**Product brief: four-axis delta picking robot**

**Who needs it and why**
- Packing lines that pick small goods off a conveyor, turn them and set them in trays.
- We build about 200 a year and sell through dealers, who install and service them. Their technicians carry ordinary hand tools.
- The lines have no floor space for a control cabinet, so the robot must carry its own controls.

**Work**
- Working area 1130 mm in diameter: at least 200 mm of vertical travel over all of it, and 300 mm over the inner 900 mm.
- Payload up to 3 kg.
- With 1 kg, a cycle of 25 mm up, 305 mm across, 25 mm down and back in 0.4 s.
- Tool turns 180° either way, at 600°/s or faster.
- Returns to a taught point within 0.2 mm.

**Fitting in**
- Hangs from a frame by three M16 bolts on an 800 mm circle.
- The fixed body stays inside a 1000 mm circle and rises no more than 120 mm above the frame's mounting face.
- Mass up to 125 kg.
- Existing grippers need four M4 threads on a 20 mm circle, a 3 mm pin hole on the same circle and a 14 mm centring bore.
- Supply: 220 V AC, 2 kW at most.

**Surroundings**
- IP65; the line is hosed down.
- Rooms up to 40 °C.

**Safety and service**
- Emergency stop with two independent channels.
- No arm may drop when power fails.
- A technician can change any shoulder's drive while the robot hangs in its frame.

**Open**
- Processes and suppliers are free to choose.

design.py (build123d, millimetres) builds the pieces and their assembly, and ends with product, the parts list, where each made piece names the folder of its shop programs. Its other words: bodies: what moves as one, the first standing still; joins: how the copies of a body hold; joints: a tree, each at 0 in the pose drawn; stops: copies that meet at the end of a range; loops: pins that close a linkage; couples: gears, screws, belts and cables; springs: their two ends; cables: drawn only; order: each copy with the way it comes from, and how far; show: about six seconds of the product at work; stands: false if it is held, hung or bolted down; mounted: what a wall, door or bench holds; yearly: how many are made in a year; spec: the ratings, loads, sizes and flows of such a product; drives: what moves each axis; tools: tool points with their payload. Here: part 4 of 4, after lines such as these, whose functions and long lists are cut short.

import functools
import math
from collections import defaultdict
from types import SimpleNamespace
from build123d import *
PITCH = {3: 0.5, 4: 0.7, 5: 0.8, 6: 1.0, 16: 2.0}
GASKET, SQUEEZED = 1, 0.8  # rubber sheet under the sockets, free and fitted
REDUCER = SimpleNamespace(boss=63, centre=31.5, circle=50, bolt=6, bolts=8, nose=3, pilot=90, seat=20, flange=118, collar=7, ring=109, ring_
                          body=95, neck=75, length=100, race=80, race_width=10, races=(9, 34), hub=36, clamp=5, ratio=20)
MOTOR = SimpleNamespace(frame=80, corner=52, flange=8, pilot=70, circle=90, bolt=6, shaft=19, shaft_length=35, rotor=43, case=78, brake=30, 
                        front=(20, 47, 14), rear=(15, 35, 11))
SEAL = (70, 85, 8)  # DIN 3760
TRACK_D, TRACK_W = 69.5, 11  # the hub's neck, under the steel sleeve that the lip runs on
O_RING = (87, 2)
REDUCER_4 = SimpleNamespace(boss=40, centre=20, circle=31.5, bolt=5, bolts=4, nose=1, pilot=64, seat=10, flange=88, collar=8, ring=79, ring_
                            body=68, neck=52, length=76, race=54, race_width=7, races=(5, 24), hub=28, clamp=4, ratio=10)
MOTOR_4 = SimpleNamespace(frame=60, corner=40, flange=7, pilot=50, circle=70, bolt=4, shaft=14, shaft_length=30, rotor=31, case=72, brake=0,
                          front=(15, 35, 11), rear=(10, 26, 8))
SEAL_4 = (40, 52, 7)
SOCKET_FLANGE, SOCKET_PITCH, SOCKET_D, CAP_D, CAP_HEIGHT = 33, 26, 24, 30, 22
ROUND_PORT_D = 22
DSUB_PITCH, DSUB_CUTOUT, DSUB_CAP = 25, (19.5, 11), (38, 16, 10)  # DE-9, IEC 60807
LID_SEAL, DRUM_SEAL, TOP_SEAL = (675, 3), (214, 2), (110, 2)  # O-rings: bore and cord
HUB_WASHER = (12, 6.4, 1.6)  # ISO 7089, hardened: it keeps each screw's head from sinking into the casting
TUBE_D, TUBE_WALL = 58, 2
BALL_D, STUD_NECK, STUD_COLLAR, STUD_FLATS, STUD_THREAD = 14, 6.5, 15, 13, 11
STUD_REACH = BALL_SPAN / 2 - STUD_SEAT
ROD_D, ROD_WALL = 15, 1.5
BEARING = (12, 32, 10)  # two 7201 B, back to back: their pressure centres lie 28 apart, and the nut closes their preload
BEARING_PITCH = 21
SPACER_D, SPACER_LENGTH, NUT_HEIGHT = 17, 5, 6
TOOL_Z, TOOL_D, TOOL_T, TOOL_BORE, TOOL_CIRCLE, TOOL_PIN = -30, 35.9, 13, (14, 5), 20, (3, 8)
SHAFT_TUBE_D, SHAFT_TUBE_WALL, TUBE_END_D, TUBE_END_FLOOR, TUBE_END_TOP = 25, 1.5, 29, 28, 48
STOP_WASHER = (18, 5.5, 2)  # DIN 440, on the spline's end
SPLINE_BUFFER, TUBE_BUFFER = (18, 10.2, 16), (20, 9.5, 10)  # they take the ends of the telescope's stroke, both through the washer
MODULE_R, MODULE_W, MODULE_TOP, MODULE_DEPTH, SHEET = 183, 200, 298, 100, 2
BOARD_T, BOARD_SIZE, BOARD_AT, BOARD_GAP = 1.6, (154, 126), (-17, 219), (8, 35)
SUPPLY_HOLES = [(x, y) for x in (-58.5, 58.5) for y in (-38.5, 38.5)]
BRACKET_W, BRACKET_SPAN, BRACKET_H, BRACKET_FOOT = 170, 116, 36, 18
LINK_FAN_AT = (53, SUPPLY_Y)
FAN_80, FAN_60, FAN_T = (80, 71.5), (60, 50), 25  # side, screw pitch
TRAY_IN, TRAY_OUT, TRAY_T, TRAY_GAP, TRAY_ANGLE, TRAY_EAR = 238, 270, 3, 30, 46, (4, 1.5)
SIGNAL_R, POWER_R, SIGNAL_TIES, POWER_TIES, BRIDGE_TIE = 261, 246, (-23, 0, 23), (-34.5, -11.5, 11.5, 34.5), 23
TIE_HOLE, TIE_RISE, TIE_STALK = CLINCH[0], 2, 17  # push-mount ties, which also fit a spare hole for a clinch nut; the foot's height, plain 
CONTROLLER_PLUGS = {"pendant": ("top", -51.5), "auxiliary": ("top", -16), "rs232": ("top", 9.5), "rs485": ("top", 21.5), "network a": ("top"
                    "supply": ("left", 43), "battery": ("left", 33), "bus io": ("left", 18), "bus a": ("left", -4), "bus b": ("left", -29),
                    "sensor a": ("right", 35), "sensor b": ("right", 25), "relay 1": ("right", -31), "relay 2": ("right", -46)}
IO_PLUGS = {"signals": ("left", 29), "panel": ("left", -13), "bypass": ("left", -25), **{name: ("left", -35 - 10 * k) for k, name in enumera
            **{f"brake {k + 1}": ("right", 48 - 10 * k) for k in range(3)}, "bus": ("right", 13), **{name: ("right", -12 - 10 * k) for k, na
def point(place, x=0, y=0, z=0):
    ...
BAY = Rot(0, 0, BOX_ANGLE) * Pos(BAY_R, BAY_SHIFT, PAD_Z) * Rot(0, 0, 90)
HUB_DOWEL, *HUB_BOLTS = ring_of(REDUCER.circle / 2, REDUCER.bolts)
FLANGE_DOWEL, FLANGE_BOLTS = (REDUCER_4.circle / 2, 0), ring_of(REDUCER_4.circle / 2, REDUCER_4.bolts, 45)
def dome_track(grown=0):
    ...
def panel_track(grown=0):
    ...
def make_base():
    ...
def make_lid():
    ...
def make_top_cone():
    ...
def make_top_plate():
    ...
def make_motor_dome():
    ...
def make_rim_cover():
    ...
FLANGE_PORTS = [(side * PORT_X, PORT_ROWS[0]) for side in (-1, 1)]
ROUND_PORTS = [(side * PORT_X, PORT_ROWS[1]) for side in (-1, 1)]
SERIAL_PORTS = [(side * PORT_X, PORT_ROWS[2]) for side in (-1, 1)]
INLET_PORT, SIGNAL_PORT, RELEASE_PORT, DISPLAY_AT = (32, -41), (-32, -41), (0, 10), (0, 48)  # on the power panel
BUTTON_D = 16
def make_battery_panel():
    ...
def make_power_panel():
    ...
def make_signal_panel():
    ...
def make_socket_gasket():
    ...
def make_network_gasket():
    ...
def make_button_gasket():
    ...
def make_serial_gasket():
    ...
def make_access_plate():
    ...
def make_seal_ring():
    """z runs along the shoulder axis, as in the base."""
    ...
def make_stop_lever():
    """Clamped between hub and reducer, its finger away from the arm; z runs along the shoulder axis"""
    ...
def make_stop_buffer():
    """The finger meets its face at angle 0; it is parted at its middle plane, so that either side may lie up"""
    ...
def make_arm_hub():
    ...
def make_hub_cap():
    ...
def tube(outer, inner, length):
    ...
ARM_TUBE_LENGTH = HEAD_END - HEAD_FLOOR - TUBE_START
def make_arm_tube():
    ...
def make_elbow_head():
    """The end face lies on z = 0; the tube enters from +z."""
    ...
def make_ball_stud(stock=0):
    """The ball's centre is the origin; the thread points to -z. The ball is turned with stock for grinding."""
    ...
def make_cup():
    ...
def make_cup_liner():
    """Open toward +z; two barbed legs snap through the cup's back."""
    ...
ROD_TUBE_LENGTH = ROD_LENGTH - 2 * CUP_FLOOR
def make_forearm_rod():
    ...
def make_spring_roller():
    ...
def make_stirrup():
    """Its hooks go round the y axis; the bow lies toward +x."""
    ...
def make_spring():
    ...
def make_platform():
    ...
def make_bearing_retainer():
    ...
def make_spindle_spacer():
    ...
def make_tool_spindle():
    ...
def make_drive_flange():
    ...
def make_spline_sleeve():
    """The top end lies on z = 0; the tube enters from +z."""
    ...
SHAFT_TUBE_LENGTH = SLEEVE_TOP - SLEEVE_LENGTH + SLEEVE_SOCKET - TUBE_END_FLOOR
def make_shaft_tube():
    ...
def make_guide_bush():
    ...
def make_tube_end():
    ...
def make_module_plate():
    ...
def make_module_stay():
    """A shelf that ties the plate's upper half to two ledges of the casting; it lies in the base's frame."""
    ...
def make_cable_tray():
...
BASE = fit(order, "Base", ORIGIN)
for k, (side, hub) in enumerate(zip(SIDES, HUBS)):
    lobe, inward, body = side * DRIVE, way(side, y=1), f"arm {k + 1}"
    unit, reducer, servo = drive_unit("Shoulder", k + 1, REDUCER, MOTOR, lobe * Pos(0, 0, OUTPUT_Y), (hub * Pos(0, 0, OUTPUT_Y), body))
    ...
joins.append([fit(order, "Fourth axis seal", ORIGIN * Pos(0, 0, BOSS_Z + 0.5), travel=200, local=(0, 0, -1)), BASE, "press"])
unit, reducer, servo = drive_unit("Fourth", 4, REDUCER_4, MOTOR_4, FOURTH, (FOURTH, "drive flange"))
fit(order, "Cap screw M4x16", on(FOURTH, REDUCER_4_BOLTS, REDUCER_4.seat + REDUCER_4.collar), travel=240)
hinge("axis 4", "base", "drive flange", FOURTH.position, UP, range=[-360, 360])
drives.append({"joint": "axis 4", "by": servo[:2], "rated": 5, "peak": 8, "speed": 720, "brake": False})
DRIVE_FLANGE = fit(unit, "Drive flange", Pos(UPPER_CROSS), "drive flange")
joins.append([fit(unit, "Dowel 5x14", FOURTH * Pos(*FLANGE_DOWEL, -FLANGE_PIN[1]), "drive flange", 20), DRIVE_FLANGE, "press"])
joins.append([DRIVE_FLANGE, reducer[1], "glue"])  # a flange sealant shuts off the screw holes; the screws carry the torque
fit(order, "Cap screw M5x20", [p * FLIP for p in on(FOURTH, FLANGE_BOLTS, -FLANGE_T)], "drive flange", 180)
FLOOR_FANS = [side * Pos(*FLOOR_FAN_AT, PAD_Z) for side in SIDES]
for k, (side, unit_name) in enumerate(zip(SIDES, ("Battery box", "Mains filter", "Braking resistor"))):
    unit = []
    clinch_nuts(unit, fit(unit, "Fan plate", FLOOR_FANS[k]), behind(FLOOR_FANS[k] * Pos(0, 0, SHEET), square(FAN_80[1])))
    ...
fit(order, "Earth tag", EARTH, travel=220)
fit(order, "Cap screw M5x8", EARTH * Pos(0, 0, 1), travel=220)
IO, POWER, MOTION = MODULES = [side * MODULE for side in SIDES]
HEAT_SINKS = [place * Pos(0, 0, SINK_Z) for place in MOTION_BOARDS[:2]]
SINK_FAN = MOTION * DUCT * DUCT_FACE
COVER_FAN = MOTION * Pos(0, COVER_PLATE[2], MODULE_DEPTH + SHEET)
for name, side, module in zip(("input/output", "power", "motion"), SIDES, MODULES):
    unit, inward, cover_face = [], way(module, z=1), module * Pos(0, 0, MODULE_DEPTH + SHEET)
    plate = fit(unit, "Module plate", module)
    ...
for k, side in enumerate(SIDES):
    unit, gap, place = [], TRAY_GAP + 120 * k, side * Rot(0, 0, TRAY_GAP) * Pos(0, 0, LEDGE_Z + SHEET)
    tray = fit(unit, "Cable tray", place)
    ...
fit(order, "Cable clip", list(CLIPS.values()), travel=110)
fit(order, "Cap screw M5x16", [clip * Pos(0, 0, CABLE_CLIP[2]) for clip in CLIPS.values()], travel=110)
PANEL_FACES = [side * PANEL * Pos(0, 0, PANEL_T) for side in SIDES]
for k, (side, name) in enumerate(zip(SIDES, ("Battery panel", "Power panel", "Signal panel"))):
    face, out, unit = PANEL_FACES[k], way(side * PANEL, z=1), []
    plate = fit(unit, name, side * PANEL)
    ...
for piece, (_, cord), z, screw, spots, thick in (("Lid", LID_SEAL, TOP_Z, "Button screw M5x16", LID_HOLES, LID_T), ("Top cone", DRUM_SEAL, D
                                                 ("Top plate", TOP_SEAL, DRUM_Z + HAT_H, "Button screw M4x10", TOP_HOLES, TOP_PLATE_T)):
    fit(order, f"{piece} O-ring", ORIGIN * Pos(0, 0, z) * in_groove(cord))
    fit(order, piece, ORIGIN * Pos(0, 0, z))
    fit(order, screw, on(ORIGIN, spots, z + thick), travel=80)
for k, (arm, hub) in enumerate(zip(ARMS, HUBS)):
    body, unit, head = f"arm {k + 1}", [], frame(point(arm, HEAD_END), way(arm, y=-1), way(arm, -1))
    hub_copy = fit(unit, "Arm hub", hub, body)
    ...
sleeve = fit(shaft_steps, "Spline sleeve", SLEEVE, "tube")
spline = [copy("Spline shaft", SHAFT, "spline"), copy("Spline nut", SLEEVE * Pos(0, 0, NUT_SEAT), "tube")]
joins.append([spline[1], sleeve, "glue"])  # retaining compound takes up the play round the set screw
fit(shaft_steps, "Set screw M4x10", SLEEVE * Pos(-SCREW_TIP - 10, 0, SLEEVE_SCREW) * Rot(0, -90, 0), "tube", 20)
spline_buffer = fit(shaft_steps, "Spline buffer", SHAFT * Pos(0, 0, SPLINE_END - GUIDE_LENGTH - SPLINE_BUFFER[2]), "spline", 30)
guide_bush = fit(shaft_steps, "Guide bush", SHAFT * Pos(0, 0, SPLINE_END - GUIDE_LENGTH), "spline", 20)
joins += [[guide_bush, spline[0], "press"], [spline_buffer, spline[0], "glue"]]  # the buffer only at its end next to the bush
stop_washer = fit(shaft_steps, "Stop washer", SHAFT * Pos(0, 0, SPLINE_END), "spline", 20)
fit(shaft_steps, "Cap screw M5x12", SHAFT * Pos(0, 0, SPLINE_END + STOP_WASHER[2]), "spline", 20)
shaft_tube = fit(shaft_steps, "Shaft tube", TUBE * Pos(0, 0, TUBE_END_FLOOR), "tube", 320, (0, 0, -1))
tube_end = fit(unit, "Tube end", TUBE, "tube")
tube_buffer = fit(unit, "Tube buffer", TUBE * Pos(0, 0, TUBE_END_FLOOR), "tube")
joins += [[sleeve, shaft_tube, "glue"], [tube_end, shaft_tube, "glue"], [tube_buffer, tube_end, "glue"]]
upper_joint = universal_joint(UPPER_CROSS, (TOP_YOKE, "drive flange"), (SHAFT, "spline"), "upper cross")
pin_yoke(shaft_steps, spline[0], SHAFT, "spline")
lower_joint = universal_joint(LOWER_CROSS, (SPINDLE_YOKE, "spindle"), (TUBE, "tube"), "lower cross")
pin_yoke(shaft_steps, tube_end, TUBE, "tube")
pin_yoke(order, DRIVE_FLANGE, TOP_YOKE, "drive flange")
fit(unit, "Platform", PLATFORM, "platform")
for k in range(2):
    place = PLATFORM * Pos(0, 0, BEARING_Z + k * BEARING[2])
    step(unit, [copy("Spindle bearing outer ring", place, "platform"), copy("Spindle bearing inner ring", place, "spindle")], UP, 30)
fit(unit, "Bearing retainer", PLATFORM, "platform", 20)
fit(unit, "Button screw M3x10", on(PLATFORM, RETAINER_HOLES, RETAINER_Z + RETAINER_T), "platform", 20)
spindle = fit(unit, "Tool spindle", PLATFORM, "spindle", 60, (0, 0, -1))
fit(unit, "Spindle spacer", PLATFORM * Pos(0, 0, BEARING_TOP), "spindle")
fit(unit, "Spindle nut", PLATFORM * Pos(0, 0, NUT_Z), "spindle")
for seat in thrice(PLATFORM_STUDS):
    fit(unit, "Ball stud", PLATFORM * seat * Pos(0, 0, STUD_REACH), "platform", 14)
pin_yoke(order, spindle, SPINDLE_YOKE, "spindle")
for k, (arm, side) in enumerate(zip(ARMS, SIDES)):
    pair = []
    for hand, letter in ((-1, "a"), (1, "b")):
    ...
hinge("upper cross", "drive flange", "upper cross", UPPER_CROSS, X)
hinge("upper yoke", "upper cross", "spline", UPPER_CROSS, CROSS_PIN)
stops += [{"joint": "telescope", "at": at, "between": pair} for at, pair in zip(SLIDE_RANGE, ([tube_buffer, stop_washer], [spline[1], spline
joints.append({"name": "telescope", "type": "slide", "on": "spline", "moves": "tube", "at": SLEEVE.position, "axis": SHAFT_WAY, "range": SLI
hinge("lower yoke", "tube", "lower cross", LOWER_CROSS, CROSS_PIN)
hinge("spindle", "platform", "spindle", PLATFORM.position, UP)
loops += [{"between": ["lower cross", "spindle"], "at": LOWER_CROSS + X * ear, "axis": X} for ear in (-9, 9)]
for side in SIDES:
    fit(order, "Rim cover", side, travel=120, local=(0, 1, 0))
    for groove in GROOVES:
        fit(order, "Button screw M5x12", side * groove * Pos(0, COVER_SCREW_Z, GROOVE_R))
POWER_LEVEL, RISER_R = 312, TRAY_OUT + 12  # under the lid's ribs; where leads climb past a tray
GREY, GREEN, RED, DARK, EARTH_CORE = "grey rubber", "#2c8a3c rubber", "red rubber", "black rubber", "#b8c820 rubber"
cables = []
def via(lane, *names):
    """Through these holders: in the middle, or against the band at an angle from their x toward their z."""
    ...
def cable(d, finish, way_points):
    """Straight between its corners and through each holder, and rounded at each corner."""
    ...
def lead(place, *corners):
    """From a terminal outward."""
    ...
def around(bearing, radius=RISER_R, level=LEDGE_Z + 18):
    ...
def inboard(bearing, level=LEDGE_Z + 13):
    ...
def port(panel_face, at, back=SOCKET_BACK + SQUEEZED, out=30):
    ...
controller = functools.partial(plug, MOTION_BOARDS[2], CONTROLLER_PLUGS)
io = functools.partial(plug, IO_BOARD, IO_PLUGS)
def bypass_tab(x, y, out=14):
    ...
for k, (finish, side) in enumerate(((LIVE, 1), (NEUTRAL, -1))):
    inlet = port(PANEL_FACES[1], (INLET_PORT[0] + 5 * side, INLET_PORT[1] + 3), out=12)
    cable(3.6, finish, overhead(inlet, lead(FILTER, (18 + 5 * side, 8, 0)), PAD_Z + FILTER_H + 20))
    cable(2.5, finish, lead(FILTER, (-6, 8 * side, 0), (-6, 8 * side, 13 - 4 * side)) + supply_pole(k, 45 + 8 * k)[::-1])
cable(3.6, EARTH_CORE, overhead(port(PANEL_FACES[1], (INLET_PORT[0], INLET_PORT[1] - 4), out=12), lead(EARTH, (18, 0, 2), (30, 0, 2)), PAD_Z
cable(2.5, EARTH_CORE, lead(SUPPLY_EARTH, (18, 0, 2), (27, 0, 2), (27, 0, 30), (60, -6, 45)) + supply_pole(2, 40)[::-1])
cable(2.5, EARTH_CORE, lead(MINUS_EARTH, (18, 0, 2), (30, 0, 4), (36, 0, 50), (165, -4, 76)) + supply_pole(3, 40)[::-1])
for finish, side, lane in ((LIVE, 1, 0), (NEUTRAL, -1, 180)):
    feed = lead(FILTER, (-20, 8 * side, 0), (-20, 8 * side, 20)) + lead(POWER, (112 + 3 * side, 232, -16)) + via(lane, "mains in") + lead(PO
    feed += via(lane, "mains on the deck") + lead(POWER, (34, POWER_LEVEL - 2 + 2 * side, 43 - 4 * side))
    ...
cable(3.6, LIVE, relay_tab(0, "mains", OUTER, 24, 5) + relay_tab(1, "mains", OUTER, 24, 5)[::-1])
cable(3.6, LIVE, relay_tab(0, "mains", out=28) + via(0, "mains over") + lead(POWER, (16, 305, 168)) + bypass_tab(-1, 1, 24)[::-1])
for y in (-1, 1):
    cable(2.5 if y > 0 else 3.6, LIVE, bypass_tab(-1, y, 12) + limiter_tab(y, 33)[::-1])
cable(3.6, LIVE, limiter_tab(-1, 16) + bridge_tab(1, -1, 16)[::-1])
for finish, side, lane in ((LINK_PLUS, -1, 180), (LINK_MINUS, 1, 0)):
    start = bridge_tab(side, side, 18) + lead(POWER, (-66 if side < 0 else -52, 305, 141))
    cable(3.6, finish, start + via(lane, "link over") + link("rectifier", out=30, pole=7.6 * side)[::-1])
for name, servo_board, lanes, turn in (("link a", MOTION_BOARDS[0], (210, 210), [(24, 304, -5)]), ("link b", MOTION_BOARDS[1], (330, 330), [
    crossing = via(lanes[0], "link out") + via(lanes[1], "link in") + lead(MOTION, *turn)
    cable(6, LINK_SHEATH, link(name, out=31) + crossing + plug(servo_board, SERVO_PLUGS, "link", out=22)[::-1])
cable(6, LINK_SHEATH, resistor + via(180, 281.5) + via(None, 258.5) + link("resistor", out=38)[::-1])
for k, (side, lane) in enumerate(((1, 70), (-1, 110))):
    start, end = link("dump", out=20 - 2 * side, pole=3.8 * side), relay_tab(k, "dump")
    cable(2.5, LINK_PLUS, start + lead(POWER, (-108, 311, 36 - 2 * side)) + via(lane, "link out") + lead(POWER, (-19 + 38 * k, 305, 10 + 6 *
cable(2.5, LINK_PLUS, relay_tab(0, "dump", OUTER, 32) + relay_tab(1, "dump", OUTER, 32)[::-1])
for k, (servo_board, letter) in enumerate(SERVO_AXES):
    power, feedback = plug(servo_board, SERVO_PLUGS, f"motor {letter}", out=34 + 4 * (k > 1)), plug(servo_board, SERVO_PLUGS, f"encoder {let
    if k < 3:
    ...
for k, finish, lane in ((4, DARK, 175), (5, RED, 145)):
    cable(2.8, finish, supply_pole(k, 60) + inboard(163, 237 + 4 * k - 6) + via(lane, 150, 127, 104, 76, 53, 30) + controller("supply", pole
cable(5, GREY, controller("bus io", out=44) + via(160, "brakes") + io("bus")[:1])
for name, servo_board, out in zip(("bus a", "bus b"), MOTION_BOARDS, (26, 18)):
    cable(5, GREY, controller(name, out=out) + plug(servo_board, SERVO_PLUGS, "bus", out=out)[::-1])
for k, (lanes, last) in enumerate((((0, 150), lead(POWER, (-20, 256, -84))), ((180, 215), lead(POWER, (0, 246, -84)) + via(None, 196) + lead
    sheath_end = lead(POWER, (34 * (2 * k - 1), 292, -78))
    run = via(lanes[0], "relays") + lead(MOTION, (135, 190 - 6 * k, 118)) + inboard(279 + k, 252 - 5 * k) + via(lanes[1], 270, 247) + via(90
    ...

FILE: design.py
for y, finish, lane in ((1, RED, 0), (-1, DARK, 180)):
    cable(1.8, finish, bypass_tab(1, y) + via(lane, "bypass") + io("bypass", pole=1.25 * y)[::-1])
for k, (name, sink_place) in enumerate(zip(("sensor a", "sensor b"), HEAT_SINKS)):
    start, end = lead(sink_place * SENSOR_SEAT, SENSOR_END, (0, SENSOR_END[1] + 7, SENSOR_END[2] + 1)), controller(name, out=12 + 4 * k)
    cable(2, GREY, start + lead(MOTION, *[(75 - 3 * (1 - k), 278 - 9 * k, z) for z in (54, 87)][k:]) + end[::-1])
battery = lead(SIDES[0] * BAY, (BAY_UNIT[0] / 2, -8, 14), (BAY_UNIT[0] / 2 + 12, -8, 14)) + around(60)
cable(3, DARK, battery + via(215, 53, 30) + controller("battery")[::-1])

# Fans
SIDE_80, SIDE_60 = FAN_80[0] / 2, FAN_60[0] / 2
floor_leads = [lead(place, (-25 * hand, SIDE_80 * hand, 20), (-25 * hand, (SIDE_80 + 12) * hand, 20)) for place, hand in zip(FLOOR_FANS, (1, -1, -1))]
FAN_WAYS = {"floor fan 1": floor_leads[0] + via(315, "fans"), "floor fan 2": floor_leads[1],
            "floor fan 3": floor_leads[2] + around(263, TRAY_IN - 10, 246) + via(240, 270, 293, 316, 344, 7, 30) + inboard(40) + via(45, "fans"),
            "sink fan": lead(SINK_FAN, (25, -SIDE_80, 22), (25, -SIDE_80 - 30, 22)) + around(309, SIGNAL_R - 4, 248) + via(300, 316, 344, 7, 30) + inboard(42) + via(135, "fans"),
            "cover fan": lead(COVER_FAN, (-SIDE_60, -20, 20), (-SIDE_60 - 30, -20, 20)) + via(None, "cover fan") + via(225, "fans"),
            "link fan": lead(POWER * Pos(*LINK_FAN_AT, BRACKET_H), (SIDE_60, 18, 20), (SIDE_60 + 45, 18, 20)) + via(215, 150) + inboard(141)}
for name, run in FAN_WAYS.items():
    cable(3, DARK, run + (io(name)[::-1] if IO_PLUGS[name][0] == "left" else io(name)[:1]))

# Panels
cable(7, GREY, port(PANEL_FACES[1], SIGNAL_PORT, out=23) + around(162, level=240) + via(None, 150) + io("signals")[::-1])
for at, back, pole, lane in ((DISPLAY_AT, -18, 2, 120), (RELEASE_PORT, SOCKET_BACK + SQUEEZED, -2, 90)):
    cable(3.5, GREY, port(PANEL_FACES[1], at, back, 20) + around(165, RISER_R - 6 - pole, 268) + via(lane, 150) + inboard(139 + pole / 2, 252) + io("panel", pole=pole)[::-1])
for at, name, lane, climb in zip(FLANGE_PORTS + ROUND_PORTS + SERIAL_PORTS, ("auxiliary", "pendant", "network b", "network a", "rs485", "rs232"), (60, 120, 0, 180, 300, 240), (0, 0, 291.5, 294.5, 292.5, 293.5)):
    d = 3.5 if at in SERIAL_PORTS else 5.5
    start = port(PANEL_FACES[2], at, -11, 14) if at in SERIAL_PORTS else port(PANEL_FACES[2], at, out=18)
    start += around(climb, RISER_R + 2, 264) if climb else []
    first = via(lane, "panel first") if CONTROLLER_PLUGS[name][1] < 0 else []
    cable(d, "#40a0a0 rubber" if "network" in name else GREY, start + via(lane, "panel bridge") + via(lane, "panel") + first + controller(name, out=26)[::-1])

# Tethers keep the caps from getting lost
for face, ports in ((PANEL_FACES[1], (INLET_PORT, SIGNAL_PORT)), (PANEL_FACES[2], FLANGE_PORTS)):
    for at in ports:
        half = SOCKET_PITCH / 2
        cable(1.2, "stainless steel", lead(face * Pos(*at, SQUEEZED), (0, -3, CAP_HEIGHT - 1), (-4, -27, CAP_HEIGHT - 1), (-half, -29, 6), (-half, -half - 2.8, SOCKET_T + 0.7)))
for at in SERIAL_PORTS:
    cable(1.2, "white rubber", lead(PANEL_FACES[2] * Pos(*at, SQUEEZED), (0, -2, DSUB_CAP[2]), (3, -11, DSUB_CAP[2] + 2), (13, -20, 7), (DSUB_PITCH / 2, -DSUB_CAP[1] / 2, 1)))
for at in ROUND_PORTS:
    cable(1.2, DARK, lead(PANEL_FACES[2] * Pos(*at, SQUEEZED), (0, -3, CAP_HEIGHT - 1), (2, -27, CAP_HEIGHT - 1), (4, -28, 4), (0, -CAP_D / 2 - 0.5, SOCKET_T / 2)))


def copies(piece, shape):
    return [place * shape for place in places[piece]]


if __name__ == "__main__":
    assembly = Compound(children=[
        *copies("Base", make_base()),  # Base
        *copies("Lid", make_lid()),  # Lid
        *copies("Top cone", make_top_cone()),  # Top cone
        *copies("Top plate", make_top_plate()),  # Top plate
        *copies("Motor dome", make_motor_dome()),  # Motor dome
        *copies("Rim cover", make_rim_cover()),  # Rim cover
        *copies("Battery panel", make_battery_panel()),  # Battery panel
        *copies("Power panel", make_power_panel()),  # Power panel
        *copies("Signal panel", make_signal_panel()),  # Signal panel
        *copies("Access plate", make_access_plate()),  # Access plate
        *copies("Socket gasket", make_socket_gasket()),  # Socket gasket
        *copies("Network gasket", make_network_gasket()),  # Network gasket
        *copies("Serial gasket", make_serial_gasket()),  # Serial gasket
        *copies("Button gasket", make_button_gasket()),  # Button gasket
        *copies("Seal ring", make_seal_ring()),  # Seal ring
        *copies("Stop lever", make_stop_lever()),  # Stop lever
        *copies("Stop buffer", make_stop_buffer()),  # Stop buffer
        *copies("Arm hub", make_arm_hub()),  # Arm hub
        *copies("Hub cap", make_hub_cap()),  # Hub cap
        *copies("Elbow head", make_elbow_head()),  # Elbow head
        *copies("Ball stud", make_ball_stud()),  # Ball stud
        *copies("Cup", make_cup()),  # Cup
        *copies("Cup liner", make_cup_liner()),  # Cup liner
        *copies("Spring roller", make_spring_roller()),  # Spring roller
        *copies("Stirrup", make_stirrup()),  # Stirrup

        *copies("Spring", make_spring()),  # Spring
        *copies("Platform", make_platform()),  # Platform
        *copies("Bearing retainer", make_bearing_retainer()),  # Bearing retainer
        *copies("Tool spindle", make_tool_spindle()),  # Tool spindle
        *copies("Spindle spacer", make_spindle_spacer()),  # Spindle spacer
        *copies("Drive flange", make_drive_flange()),  # Drive flange
        *copies("Spline sleeve", make_spline_sleeve()),  # Spline sleeve
        *copies("Guide bush", make_guide_bush()),  # Guide bush
        *copies("Tube end", make_tube_end()),  # Tube end
        *copies("Module plate", make_module_plate()),  # Module plate
        *copies("Module stay", make_module_stay()),  # Module stay
        *copies("Module cover", make_module_cover()),  # Module cover
        *copies("Cable tray", make_cable_tray()),  # Cable tray
        *copies("Supply bracket", make_supply_bracket()),  # Supply bracket
        *copies("Fan plate", make_fan_plate()),  # Fan plate
        *copies("Fan bracket", make_fan_bracket()),  # Fan bracket
        *copies("Heat sink", make_heat_sink()),  # Heat sink
        *copies("Servo board", make_servo_board()),  # Servo board
        *copies("Controller board", make_controller_board()),  # Controller board
        *copies("IO board", make_io_board()),  # IO board
        *copies("Drive supply board", make_drive_supply_board()),  # Drive supply board
        *copies("Arm tube", make_arm_tube()),  # Arm tube
        *copies("Forearm rod", make_forearm_rod()),  # Forearm rod
        *copies("Shaft tube", make_shaft_tube()),  # Shaft tube
        *copies("Shoulder reducer housing", make_reducer_housing(REDUCER, MOTOR)),  # Shoulder reducer housing
        *copies("Shoulder reducer output", make_reducer_output(REDUCER, MOTOR, HUB_BOLTS, HUB_DOWEL)),  # Shoulder reducer output
        *copies("Shoulder reducer input", make_reducer_input(REDUCER, MOTOR)),  # Shoulder reducer input
        *copies("Shoulder output bearing", make_unit_bearing(REDUCER.boss, REDUCER.race, REDUCER.race_width)),  # Shoulder output bearing
        *copies("Shoulder motor stator", make_motor_stator(MOTOR)),  # Shoulder motor stator
        *copies("Shoulder motor rotor", make_motor_rotor(MOTOR)),  # Shoulder motor rotor
        *copies("Shoulder motor front bearing", make_unit_bearing(*MOTOR.front)),  # Shoulder motor front bearing
        *copies("Shoulder motor rear bearing", make_unit_bearing(*MOTOR.rear)),  # Shoulder motor rear bearing
        *copies("Shoulder encoder", make_motor_encoder(MOTOR)),  # Shoulder encoder
        *copies("Fourth reducer housing", make_reducer_housing(REDUCER_4, MOTOR_4)),  # Fourth reducer housing
        *copies("Fourth reducer output", make_reducer_output(REDUCER_4, MOTOR_4, FLANGE_BOLTS, FLANGE_DOWEL)),  # Fourth reducer output
        *copies("Fourth reducer input", make_reducer_input(REDUCER_4, MOTOR_4)),  # Fourth reducer input
        *copies("Fourth output bearing", make_unit_bearing(REDUCER_4.boss, REDUCER_4.race, REDUCER_4.race_width)),  # Fourth output bearing
        *copies("Fourth motor stator", make_motor_stator(MOTOR_4)),  # Fourth motor stator
        *copies("Fourth motor rotor", make_motor_rotor(MOTOR_4)),  # Fourth motor rotor
        *copies("Fourth motor front bearing", make_unit_bearing(*MOTOR_4.front)),  # Fourth motor front bearing
        *copies("Fourth motor rear bearing", make_unit_bearing(*MOTOR_4.rear)),  # Fourth motor rear bearing
        *copies("Fourth encoder", make_motor_encoder(MOTOR_4)),  # Fourth encoder
        *copies("Shoulder brake", make_motor_brake(MOTOR)),  # Shoulder brake
        *copies("Shoulder seal", make_shaft_seal(*SEAL)),  # Shoulder seal
        *copies("Fourth axis seal", make_shaft_seal(*SEAL_4)),  # Fourth axis seal
        *copies("Reducer O-ring", make_o_ring(*O_RING)),  # Reducer O-ring
        *copies("Lid O-ring", make_o_ring(*LID_SEAL)),  # Lid O-ring
        *copies("Top cone O-ring", make_o_ring(*DRUM_SEAL)),  # Top cone O-ring
        *copies("Top plate O-ring", make_o_ring(*TOP_SEAL)),  # Top plate O-ring
        *copies("Dome O-ring", make_laid_o_ring(dome_track)),  # Dome O-ring
        *copies("Panel O-ring", make_laid_o_ring(panel_track)),  # Panel O-ring
        *copies("Wear sleeve", tube(SEAL[0], TRACK_D - 0.04, TRACK_W)),  # Wear sleeve
        *copies("Clinch nut M4", make_clinch_nut()),  # Clinch nut M4
        *copies("Joint yoke", make_yoke()),  # Joint yoke
        *copies("Joint cross", make_cross()),  # Joint cross
        *copies("Spline shaft", make_spline_shaft()),  # Spline shaft
        *copies("Spline nut", make_spline_nut()),  # Spline nut
        *copies("Stop washer", tube(*STOP_WASHER)),  # Stop washer
        *copies("Hub washer", tube(*HUB_WASHER)),  # Hub washer
        *copies("Spline buffer", tube(*SPLINE_BUFFER)),  # Spline buffer
        *copies("Tube buffer", tube(*TUBE_BUFFER)),  # Tube buffer
        *copies("Spindle bearing outer ring", tube(BEARING[1], BEARING_PITCH + 0.1, BEARING[2])),  # Spindle bearing outer ring
        *copies("Spindle bearing inner ring", tube(BEARING_PITCH, BEARING[0], BEARING[2])),  # Spindle bearing inner ring
        *copies("Spindle nut", make_nut(12, 18, NUT_HEIGHT)),  # Spindle nut
        *copies("Floor fan", make_fan(*FAN_80)),  # Floor fan
        *copies("Module fan", make_fan(*FAN_60)),  # Module fan
        *copies("Sink fan", make_fan(*FAN_80)),  # Sink fan
        *copies("Putty pad", make_putty_pad()),  # Putty pad
        *copies("Sink sensor", make_sink_sensor()),  # Sink sensor
        *copies("Inverter", make_inverter()),  # Inverter
        *copies("Switching supply", make_switching_supply()),  # Switching supply
        *copies("Stop relay", make_stop_relay()),  # Stop relay
        *copies("Bypass relay", make_bypass_relay()),  # Bypass relay
        *copies("Rectifier", make_rectifier()),  # Rectifier
        *copies("Inrush limiter", make_inrush_limiter()),  # Inrush limiter
        *copies("Battery box", make_bay_unit(BATTERY_H, 3)),  # Battery box
        *copies("Mains filter", make_bay_unit(FILTER_H, 5)),  # Mains filter
        *copies("Braking resistor", make_bay_unit(RESISTOR_H, 1, 5)),  # Braking resistor
        *copies("Mains inlet", make_flange_socket()),  # Mains inlet
        *copies("Signal socket", make_flange_socket()),  # Signal socket
        *copies("Inlet cap", make_socket_cap(SOCKET_D)),  # Inlet cap
        *copies("Socket cap", make_socket_cap(SOCKET_D)),  # Socket cap
        *copies("Network socket", make_round_socket()),  # Network socket
        *copies("Black network cap", make_socket_cap(ROUND_PORT_D)),  # Black network cap
        *copies("Network cap", make_socket_cap(ROUND_PORT_D)),  # Network cap
        *copies("Serial socket", make_serial_socket()),  # Serial socket
        *copies("Serial cap", make_serial_cap()),  # Serial cap
        *copies("Status display", make_status_display()),  # Status display
        *copies("Brake release button", make_release_button()),  # Brake release button
        *copies("Panel nut M16", make_nut(BUTTON_D, 19, 3)),  # Panel nut M16
        *copies("Panel nut M22", make_nut(ROUND_PORT_D, 27, 4)),  # Panel nut M22
        *copies("Cable clip", make_cable_clip(*CABLE_CLIP)),  # Cable clip
        *copies("Screen clip", make_cable_clip(*SCREEN_CLIP)),  # Screen clip
        *copies("Cable tie 8", make_cable_tie(8, TIE_RISE)),  # Cable tie 8
        *copies("Cable tie 14", make_cable_tie(14, TIE_RISE)),  # Cable tie 14
        *copies("Cable tie 18", make_cable_tie(18, TIE_RISE)),  # Cable tie 18
        *copies("Raised tie 18", make_cable_tie(18, TIE_STALK)),  # Raised tie 18
        *copies("Edge clip 8", make_edge_clip(8, 0)),  # Edge clip 8
        *copies("Edge clip 18", make_edge_clip(18, 90)),  # Edge clip 18
        *copies("Screen gland", make_screen_gland()),  # Screen gland
        *copies("Gland nut", make_nut(GLAND[0], 19, 2.8)),  # Gland nut
        *copies("Earth tag", make_earth_tag()),  # Earth tag
        *copies("Standoff M3x8", make_standoff(3, BOARD_GAP[0])),  # Standoff M3x8
        *copies("Standoff M3x35", make_standoff(3, BOARD_GAP[1], 6)),  # Standoff M3x35
        *copies("Sink post M3x8", make_standoff(3, BOARD_GAP[0], 6)),  # Sink post M3x8
        *copies("Jack post M3x5", make_standoff(3, 5, 6)),  # Jack post M3x5
        *copies("Pillar M4x100", make_standoff(4, MODULE_DEPTH)),  # Pillar M4x100
        *copies("Cap screw M4x10", make_cap_screw(4, 10)),  # Cap screw M4x10
        *copies("Cap screw M4x12", make_cap_screw(4, 12)),  # Cap screw M4x12
        *copies("Cap screw M4x16", make_cap_screw(4, 16)),  # Cap screw M4x16
        *copies("Cap screw M5x8", make_cap_screw(5, 8)),  # Cap screw M5x8
        *copies("Cap screw M5x10", make_cap_screw(5, 10)),  # Cap screw M5x10
        *copies("Cap screw M5x12", make_cap_screw(5, 12)),  # Cap screw M5x12
        *copies("Cap screw M5x16", make_cap_screw(5, 16)),  # Cap screw M5x16
        *copies("Cap screw M5x20", make_cap_screw(5, 20)),  # Cap screw M5x20
        *copies("Cap screw M6x20", make_cap_screw(6, 20)),  # Cap screw M6x20
        *copies("Cap screw M6x30", make_cap_screw(6, 30)),  # Cap screw M6x30
        *copies("Button screw M3x5", make_button_screw(3, 5)),  # Button screw M3x5
        *copies("Button screw M3x6", make_button_screw(3, 6)),  # Button screw M3x6
        *copies("Button screw M3x8", make_button_screw(3, 8)),  # Button screw M3x8
        *copies("Button screw M3x10", make_button_screw(3, 10)),  # Button screw M3x10
        *copies("Button screw M4x6", make_button_screw(4, 6)),  # Button screw M4x6
        *copies("Button screw M4x8", make_button_screw(4, 8)),  # Button screw M4x8
        *copies("Button screw M4x10", make_button_screw(4, 10)),  # Button screw M4x10
        *copies("Button screw M4x12", make_button_screw(4, 12)),  # Button screw M4x12
        *copies("Button screw M4x16", make_button_screw(4, 16)),  # Button screw M4x16
        *copies("Button screw M4x30", make_button_screw(4, 30)),  # Button screw M4x30
        *copies("Button screw M5x12", make_button_screw(5, 12)),  # Button screw M5x12
        *copies("Button screw M5x16", make_button_screw(5, 16)),  # Button screw M5x16
        *copies("Button screw M5x20", make_button_screw(5, 20)),  # Button screw M5x20
        *copies("Black button screw M4x8", make_button_screw(4, 8)),  # Black button screw M4x8
        *copies("Set screw M4x10", make_set_screw(4, 10)),  # Set screw M4x10
        *copies("Dowel 4x22", make_dowel(4, 22)),  # Dowel 4x22
        *copies("Dowel 4x30", make_dowel(4, 30)),  # Dowel 4x30
        *copies("Dowel 5x14", make_dowel(5, 14)),  # Dowel 5x14
        *copies("Dowel 6x28", make_dowel(6, 28)),  # Dowel 6x28
    ])


def made(folder, material, finish, **more):
    return {"folder": folder, "material": material, "finish": finish, **more}


def unit_part(name, finish, material, grams, **more):
    return {"bought": name, "finish": finish, "material": material, "grams": grams, **more}


def thread(d, spots, start, end, male=False, pitch=None, place=Location()):
    return [{"male": male, "d": d, "pitch": pitch or PITCH[d], "from": point(place, x, y, start), "to": point(place, x, y, end)} for x, y in spots]


CAST, BAR, PLATE = "aluminium A356", "aluminium 6061-T6", "aluminium 5052-H32"
WHITE, BLUE, BLACK, CARBON, STEEL = "#eceef2 paint", "#1560e0 paint", "#17171b paint", "#101013 plastic", "stainless steel"
ANODISED = "black anodised"
SHOULDER_GEAR = "planetary reducer 90 mm, two stages, 20 to 1, flange output on taper roller bearings, 130 N m, backlash 1 arcmin"
SHOULDER_SERVO = "AC servomotor 80 mm, 220 V 750 W, 2.4 N m, 3000 rpm, with 24 V brake of 3.2 N m and 17-bit multi-turn encoder"
FOURTH_GEAR = "planetary reducer 64 mm, 10 to 1, flange output, 40 N m, backlash 5 arcmin"
FOURTH_SERVO = "AC servomotor 60 mm, 220 V 400 W, 1.27 N m, 3000 rpm, with 17-bit multi-turn encoder"
UNIVERSAL_JOINT = "universal joint DIN 808 W, 10 x 22, on sealed needles, nickel-plated"
BALL_SPLINE = "ball spline 10 mm with long nut 19 x 47, lightly preloaded, 16 N m dynamic, 23 N m static"
SPINDLE_BEARING = "angular contact ball bearing 7201 B, 12 x 32 x 10, sealed, ground for light preload in pairs"

pieces = {
    "Base": made("base", CAST, WHITE),
    "Lid": made("lid", CAST, BLUE),
    "Top cone": made("top_cone", CAST, WHITE),
    "Top plate": made("top_plate", PLATE, WHITE),
    "Motor dome": made("motor_dome", CAST, BLUE),
    "Rim cover": made("rim_cover", "ABS", "#eceef2 plastic"),
    "Battery panel": made("battery_panel", PLATE, BLUE),
    "Power panel": made("power_panel", PLATE, BLUE),
    "Signal panel": made("signal_panel", PLATE, BLUE),
    "Access plate": made("access_plate", PLATE, WHITE),
    "Socket gasket": made("socket_gasket", "rubber NBR", "black rubber"),
    "Network gasket": made("network_gasket", "rubber NBR", "black rubber"),
    "Serial gasket": made("serial_gasket", "rubber NBR", "black rubber"),
    "Button gasket": made("button_gasket", "rubber NBR", "black rubber"),
    "Seal ring": made("seal_ring", BAR, ANODISED),
    "Stop lever": made("stop_lever", "aluminium 7075-T6", "aluminium"),
    "Stop buffer": made("stop_buffer", "TPU", "#c8641e rubber"),
    "Arm hub": made("arm_hub", CAST, BLACK),
    "Hub cap": made("hub_cap", BAR, ANODISED),
    "Elbow head": made("elbow_head", BAR, ANODISED),
    "Ball stud": made("ball_stud", "stainless steel 420", STEEL, threads=thread(6, [(0, 0)], -STUD_REACH - 2, -STUD_REACH - STUD_THREAD, True)),
    "Cup": made("cup", BAR, ANODISED),
    "Cup liner": made("cup_liner", "acetal (POM)", "black plastic"),
    "Spring roller": made("spring_roller", "acetal (POM)", "black plastic"),
    "Stirrup": made("stirrup", "stainless spring steel 301", "blackened steel"),
    "Spring": made("spring", "stainless steel 304", STEEL),
    "Platform": made("platform", BAR, "aluminium"),
    "Bearing retainer": made("bearing_retainer", BAR, "aluminium"),
    "Tool spindle": made("tool_spindle", "stainless steel 420", STEEL),
    "Spindle spacer": made("spindle_spacer", "stainless steel 303", STEEL),
    "Drive flange": made("drive_flange", "stainless steel 420", STEEL),
    "Spline sleeve": made("spline_sleeve", BAR, ANODISED),
    "Guide bush": made("guide_bush", "acetal (POM)", "white plastic"),
    "Tube end": made("tube_end", "stainless steel 420", "blackened steel"),
    "Module plate": made("module_plate", PLATE, "aluminium"),
    "Module stay": made("module_stay", PLATE, "aluminium"),
    "Module cover": made("module_cover", PLATE, "aluminium"),
    "Cable tray": made("cable_tray", PLATE, "aluminium"),
    "Supply bracket": made("supply_bracket", PLATE, "aluminium"),
    "Fan plate": made("fan_plate", PLATE, "aluminium"),
    "Fan bracket": made("fan_bracket", PLATE, "aluminium"),
    "Heat sink": made("heat_sink", "aluminium 6063-T6", "aluminium"),
    "Servo board": made("servo_board", "FR4", "green plastic"),
    "Controller board": made("controller_board", "FR4", "green plastic"),
    "IO board": made("io_board", "FR4", "green plastic"),
    "Drive supply board": made("drive_supply_board", "FR4", "green plastic"),
    "Arm tube": unit_part(f"carbon fibre tube {TUBE_D} x {TUBE_WALL}, {ARM_TUBE_LENGTH} long", CARBON, "carbon-epoxy", 170),
    "Forearm rod": unit_part(f"carbon fibre tube {ROD_D} x {ROD_WALL}, {ROD_TUBE_LENGTH} long", CARBON, "carbon-epoxy", 56),
    "Shaft tube": unit_part(f"carbon fibre tube {SHAFT_TUBE_D} x {SHAFT_TUBE_WALL}, {SHAFT_TUBE_LENGTH} long", CARBON, "carbon-epoxy", 78),
    "Shoulder reducer housing": unit_part(SHOULDER_GEAR, "dark grey paint", "steel", 2300, threads=thread(MOTOR.bolt, motor_bolts(MOTOR), REDUCER.length, REDUCER.length - 2 * MOTOR.bolt - 2)),
    "Shoulder reducer output": unit_part(SHOULDER_GEAR, STEEL, "steel", 1250, threads=thread(REDUCER.bolt, HUB_BOLTS, 0, 2 * REDUCER.bolt + 1)),
    "Shoulder reducer input": unit_part(SHOULDER_GEAR, STEEL, "steel", 180, threads=thread(REDUCER.clamp, [(0, 0)], -4.75, -12, place=clamp_screw_at(REDUCER, MOTOR))),
    "Shoulder output bearing": unit_part(SHOULDER_GEAR, STEEL, "bearing steel", 150),
    "Shoulder motor stator": unit_part(SHOULDER_SERVO, "black paint", "aluminium, steel and copper", 1900),
    "Shoulder motor rotor": unit_part(SHOULDER_SERVO, STEEL, "steel", 650),
    "Shoulder motor front bearing": unit_part(SHOULDER_SERVO, STEEL, "bearing steel", 110),
    "Shoulder motor rear bearing": unit_part(SHOULDER_SERVO, STEEL, "bearing steel", 45),
    "Shoulder encoder": unit_part(SHOULDER_SERVO, "#b02020 plastic", "plastic", 130),
    "Fourth reducer housing": unit_part(FOURTH_GEAR, "dark grey paint", "steel", 850, threads=thread(MOTOR_4.bolt, motor_bolts(MOTOR_4), REDUCER_4.length, REDUCER_4.length - 2 * MOTOR_4.bolt - 2)),
    "Fourth reducer output": unit_part(FOURTH_GEAR, STEEL, "steel", 320, threads=thread(REDUCER_4.bolt, FLANGE_BOLTS, 0, 2 * REDUCER_4.bolt + 1)),
    "Fourth reducer input": unit_part(FOURTH_GEAR, STEEL, "steel", 80, threads=thread(REDUCER_4.clamp, [(0, 0)], -4.75, -12, place=clamp_screw_at(REDUCER_4, MOTOR_4))),
    "Fourth output bearing": unit_part(FOURTH_GEAR, STEEL, "bearing steel", 55),
    "Fourth motor stator": unit_part(FOURTH_SERVO, "black paint", "aluminium, steel and copper", 850),
    "Fourth motor rotor": unit_part(FOURTH_SERVO, STEEL, "steel", 330),
    "Fourth motor front bearing": unit_part(FOURTH_SERVO, STEEL, "bearing steel", 45),
    "Fourth motor rear bearing": unit_part(FOURTH_SERVO, STEEL, "bearing steel", 19),
    "Fourth encoder": unit_part(FOURTH_SERVO, "#b02020 plastic", "plastic", 100),
    "Shoulder brake": unit_part(SHOULDER_SERVO, "zinc steel", "steel", 650),
    "Shoulder seal": unit_part("rotary shaft seal 70 x 85 x 8, type A, nbr", "black rubber", "rubber", 30),
    "Fourth axis seal": unit_part("rotary shaft seal 40 x 52 x 7, type A, nbr", "black rubber", "rubber", 12),
    "Reducer O-ring": {"bought": "ORING 87x2"},
    "Lid O-ring": {"bought": "ORING 675x3"},
    "Top cone O-ring": {"bought": "ORING 214x2"},
    "Top plate O-ring": {"bought": "ORING 110x2"},
    "Dome O-ring": unit_part("nbr O-ring 175 x 2", "black rubber", "rubber", 2.2),
    "Panel O-ring": unit_part("nbr O-ring 148 x 2", "black rubber", "rubber", 1.9),
    "Wear sleeve": unit_part("ground shaft sleeve for a lip seal, 69.5 x 70 x 11", STEEL, "stainless steel", 5),
    "Clinch nut M4": {"bought": "CLINCH M4", "finish": STEEL},
    "Joint yoke": unit_part(UNIVERSAL_JOINT, "nickel", "hardened steel", 30),
    "Joint cross": unit_part(UNIVERSAL_JOINT, "nickel", "hardened steel", 11),
    "Spline shaft": unit_part(BALL_SPLINE, "blackened steel", "hardened steel", 310, threads=thread(5, [(0, 0)], SPLINE_END, SPLINE_END - 12)),
    "Spline nut": unit_part(BALL_SPLINE, STEEL, "hardened steel", 64),
    "Stop washer": unit_part("large washer DIN 440 M5, 5.5 x 18 x 2", STEEL, "stainless steel", 3.6),
    "Hub washer": unit_part("hardened washer ISO 7089 M6, 6.4 x 12 x 1.6, 300 HV", "blackened steel", "hardened steel", 1),
    "Spline buffer": unit_part("hollow polyurethane buffer 18 x 10.2 x 16, 90 Shore A", "#c8641e rubber", "polyurethane rubber", 3.4),
    "Tube buffer": unit_part("hollow polyurethane buffer 20 x 9.5 x 10, 90 Shore A", "#c8641e rubber", "polyurethane rubber", 2.9),
    "Spindle bearing outer ring": unit_part(SPINDLE_BEARING, STEEL, "bearing steel", 24),
    "Spindle bearing inner ring": unit_part(SPINDLE_BEARING, STEEL, "bearing steel", 13),
    "Spindle nut": {"bought": "ISO4035 M12x1", "finish": STEEL},
    "Floor fan": unit_part("axial fan 80 x 80 x 25, 24 V 2.4 W", "black plastic", "pbt", 75),
    "Module fan": unit_part("axial fan 60 x 60 x 25, 24 V 2 W", "black plastic", "pbt", 55),
    "Sink fan": unit_part("axial fan 80 x 80 x 25, 24 V 3.6 W", "black plastic", "pbt", 80),
    "Putty pad": unit_part("thermal putty pad 140 x 30 x 1.5, 6 W/mK", "#8fa4b8 rubber", "filled silicone", 20),
    "Sink sensor": unit_part("NTC temperature sensor 10 kohm in a ring lug M3", "nickel", "copper", 1),
    "Inverter": unit_part("three-phase IGBT module STGIPS30C60, 600 V 30 A, insulated base", "black plastic", "epoxy and copper", 14),
    "Switching supply": unit_part("enclosed power supply 24 V 150 W, 6.5 A, 159 x 97 x 30, with plug-in sockets", "aluminium", "aluminium", 480, threads=thread(3, SUPPLY_HOLES, 0, 4)),
    "Stop relay": unit_part("mini contactor with flat tabs, main poles normally open and normally closed, mirror contact, 250 V 20 A, coil 24 V 3 W", "dark grey plastic", "pa66", 220),
    "Bypass relay": unit_part("flange power relay, 250 V 25 A, coil 24 V 2 W", "black plastic", "pbt", 90),
    "Rectifier": unit_part("bridge rectifier KBPC3506, 600 V 35 A, insulated metal case", "aluminium", "epoxy and aluminium", 28),
    "Inrush limiter": unit_part("PTC inrush limiter 50 ohm 280 V 200 J, in a screw-on case", "white plastic", "ceramic", 16),
    "Battery box": unit_part("encoder battery box with a 3.6 V ER14505 primary cell", "black plastic", "abs", 45),
    "Mains filter": unit_part("mains filter 250 V 20 A with 20 A slow fuse", "zinc steel", "steel", 220),
    "Braking resistor": unit_part("aluminium-clad braking resistor 50 ohm 100 W with thermal cut-out", "aluminium", "aluminium", 160),
    "Mains inlet": unit_part("circular flange socket, size 24, 3 pins, 250 V 25 A, IP67", "black plastic", "pa66", 35, threads=thread(SOCKET_D, [(0, 0)], SOCKET_FRONT, 4, True, 1.5)),
    "Signal socket": unit_part("circular flange socket, size 24, 26 pins, 60 V 5 A, IP67", "nickel", "zinc", 45, threads=thread(SOCKET_D, [(0, 0)], SOCKET_FRONT, 4, True, 1.5)),
    "Inlet cap": unit_part("screw cap for size 24 socket, plastic", "black plastic", "pa66", 8, threads=thread(SOCKET_D, [(0, 0)], 7, SOCKET_FRONT, pitch=1.5)),
    "Socket cap": unit_part("screw cap for size 24 socket, metal", "aluminium", "aluminium", 14, threads=thread(SOCKET_D, [(0, 0)], 7, SOCKET_FRONT, pitch=1.5)),
    "Network socket": unit_part("RJ45 bulkhead socket M22, IP67", "nickel", "brass", 40, threads=thread(ROUND_PORT_D, [(0, 0)], SOCKET_FRONT, 4, True, 1.5) + thread(ROUND_PORT_D, [(0, 0)], SOCKET_BACK, -2, True, 1.5)),
    "Black network cap": unit_part("screw cap M22, plastic", "black plastic", "pa66", 8, threads=thread(ROUND_PORT_D, [(0, 0)], 7, SOCKET_FRONT, pitch=1.5)),
    "Network cap": unit_part("screw cap M22, metal", "aluminium", "aluminium", 14, threads=thread(ROUND_PORT_D, [(0, 0)], 7, SOCKET_FRONT, pitch=1.5)),
    "Serial socket": unit_part("D-sub socket DE-9, IP67", "nickel", "steel", 8),
    "Serial cap": unit_part("sealing cap for D-sub DE-9", "#2458d8 plastic", "pa66", 4),
    "Status display": unit_part("panel display, 4 digits, 24 V 1 W, IP65", "black plastic", "pc", 22),
    "Brake release button": unit_part("panel push button 16 mm, 24 V 2 A, IP65", STEEL, "stainless steel", 18, threads=thread(BUTTON_D, [(0, 0)], SOCKET_BACK, -2, True, 1)),
    "Panel nut M16": unit_part("panel nut M16x1", "nickel", "brass", 3, threads=thread(BUTTON_D, [(0, 0)], 0, 3, pitch=1)),
    "Panel nut M22": unit_part("panel nut M22x1.5", "nickel", "brass", 8, threads=thread(ROUND_PORT_D, [(0, 0)], 0, 4, pitch=1.5)),
    "Cable clip": unit_part("P-clip 18 mm, nylon", "white plastic", "pa66", 2),
    "Screen clip": unit_part("P-clip 7 mm for a cable's screen, tinned steel, M4", "zinc steel", "steel", 3),
    "Cable tie 8": unit_part("push-mount cable tie for a 5.4 mm hole, nylon, closed to 8 mm", "black plastic", "pa66", 0.5),
    "Cable tie 14": unit_part("push-mount cable tie for a 5.4 mm hole, nylon, closed to 14 mm", "black plastic", "pa66", 0.6),

    "Cable tie 18": unit_part("push-mount cable tie for a 5.4 mm hole, nylon, closed to 18 mm", "black plastic", "pa66", 0.7),
    "Raised tie 18": unit_part("stand-off push-mount cable tie for a 5.4 mm hole, nylon, closed to 18 mm", "black plastic", "pa66", 0.9),
    "Edge clip 8": unit_part("edge clip for 2 mm sheet with a cable tie across the edge, closed to 8 mm", "black plastic", "pa66", 0.8),
    "Edge clip 18": unit_part("edge clip for 2 mm sheet with a cable tie along the edge, closed to 18 mm", "black plastic", "pa66", 1),
    "Screen gland": unit_part("EMC brass cable gland M16 x 1.5 with a contact spring for the screen, cable 5 to 9 mm", "nickel", "brass", 26, threads=thread(GLAND[0], [(0, 0)], 0, -GLAND[1], True, 1.5)),
    "Gland nut": unit_part("brass locknut M16 x 1.5, toothed for earthing", "nickel", "brass", 2, threads=thread(GLAND[0], [(0, 0)], 0, 2.8, pitch=1.5)),
    "Earth tag": unit_part("ring terminal M5, 2.5 mm2", "brass", "copper", 2),
    "Standoff M3x8": unit_part("hexagon standoff M3 x 8, female-female", "brass", "brass", 1.3, threads=thread(3, [(0, 0)], 0, BOARD_GAP[0])),
    "Standoff M3x35": unit_part("hexagon standoff M3 x 35 + 6, male-female", "brass", "brass", 7, threads=thread(3, [(0, 0)], BOARD_GAP[1], BOARD_GAP[1] - 10) + thread(3, [(0, 0)], 0, -6, True)),
    "Sink post M3x8": unit_part("hexagon standoff M3 x 8 + 6, male-female", "brass", "brass", 1.7, threads=thread(3, [(0, 0)], BOARD_GAP[0], 1) + thread(3, [(0, 0)], 0, -6, True)),
    "Jack post M3x5": unit_part("hexagon standoff M3 x 5 + 6, male-female", "nickel", "brass", 1.2, threads=thread(3, [(0, 0)], 5, 1) + thread(3, [(0, 0)], 0, -6, True)),
    "Pillar M4x100": unit_part("hexagon standoff M4 x 100, female-female", "brass", "brass", 33, threads=thread(4, [(0, 0)], 0, 10) + thread(4, [(0, 0)], MODULE_DEPTH, MODULE_DEPTH - 10)),
    "Cap screw M4x10": {"bought": "ISO4762 M4x10", "finish": STEEL},
    "Cap screw M4x12": {"bought": "ISO4762 M4x12", "finish": STEEL},
    "Cap screw M4x16": {"bought": "ISO4762 M4x16", "finish": STEEL},
    "Cap screw M5x8": {"bought": "ISO4762 M5x8", "finish": STEEL},
    "Cap screw M5x10": {"bought": "ISO4762 M5x10", "finish": STEEL},
    "Cap screw M5x12": {"bought": "ISO4762 M5x12", "finish": STEEL},
    "Cap screw M5x16": {"bought": "ISO4762 M5x16 12.9", "finish": "blackened steel"},
    "Cap screw M5x20": {"bought": "ISO4762 M5x20", "finish": STEEL},
    "Cap screw M6x20": {"bought": "ISO4762 M6x20", "finish": STEEL},
    "Cap screw M6x30": {"bought": "ISO4762 M6x30 12.9", "finish": "blackened steel"},
    "Button screw M3x5": {"bought": "ISO7380 M3x5", "finish": STEEL},
    "Button screw M3x6": {"bought": "ISO7380 M3x6", "finish": STEEL},
    "Button screw M3x8": {"bought": "ISO7380 M3x8", "finish": STEEL},
    "Button screw M3x10": {"bought": "ISO7380 M3x10", "finish": STEEL},
    "Button screw M4x6": {"bought": "ISO7380 M4x6", "finish": STEEL},
    "Button screw M4x8": {"bought": "ISO7380 M4x8", "finish": STEEL},
    "Button screw M4x10": {"bought": "ISO7380 M4x10", "finish": STEEL},
    "Button screw M4x12": {"bought": "ISO7380 M4x12", "finish": STEEL},
    "Button screw M4x16": {"bought": "ISO7380 M4x16", "finish": STEEL},
    "Button screw M4x30": {"bought": "ISO7380 M4x30", "finish": STEEL},
    "Button screw M5x12": {"bought": "ISO7380 M5x12", "finish": STEEL},
    "Button screw M5x16": {"bought": "ISO7380 M5x16", "finish": STEEL},
    "Button screw M5x20": {"bought": "ISO7380 M5x20", "finish": STEEL},
    "Black button screw M4x8": {"bought": "ISO7380 M4x8", "finish": "blackened steel"},
    "Set screw M4x10": {"bought": "ISO4026 M4x10", "finish": STEEL},
    "Dowel 4x22": {"bought": "ISO2338 4x22", "finish": STEEL},
    "Dowel 4x30": {"bought": "ISO2338 4x30", "finish": STEEL},
    "Dowel 5x14": {"bought": "ISO2338 5x14", "finish": STEEL},
    "Dowel 6x28": {"bought": "ISO2338 6x28", "finish": STEEL},
}

# A pick-and-place cycle: platform x, y, depth below the shoulders, tool angle, seconds
CYCLE = [(520, -200, 680, 0, 0.7), (520, -200, 800, 0, 0.4), (520, -200, 680, 0, 0.4), (-540, -150, 680, 180, 1.1), (-540, -150, 800, 180, 0.4), (-540, -150, 680, 180, 0.4),
         (0, 500, 700, -180, 1.0), (0, 0, 900, -180, 0.7), (0, 0, 600, 0, 0.7)]

product = {
    "name": "Four-axis delta picking robot",
    "yearly": 200,
    "pieces": pieces,
    "bodies": bodies,
    "joins": joins,
    "joints": joints,
    "loops": loops,
    "couples": couples,
    "stops": stops,
    "drives": drives,
    "springs": springs,
    "tools": [{"on": "Tool spindle-1", "at": point(PLATFORM, z=TOOL_Z), "payload_kg": 3}],
    "cables": cables,
    "order": order,
    "show": [*({"move": {**arm_moves(x, y, depth), "axis 4": angle}, "seconds": seconds} for x, y, depth, angle, seconds in CYCLE),
             {"move": {f"axis {k}": 0 for k in range(1, 5)}, "seconds": 0.6}],
    "stands": False,
    "mounted": [BASE],  # it hangs on three M16 bolts in the cell's frame
    "spec": {"grams": 110000, "volts": 220, "watts": 2000, "ip": 65},
}
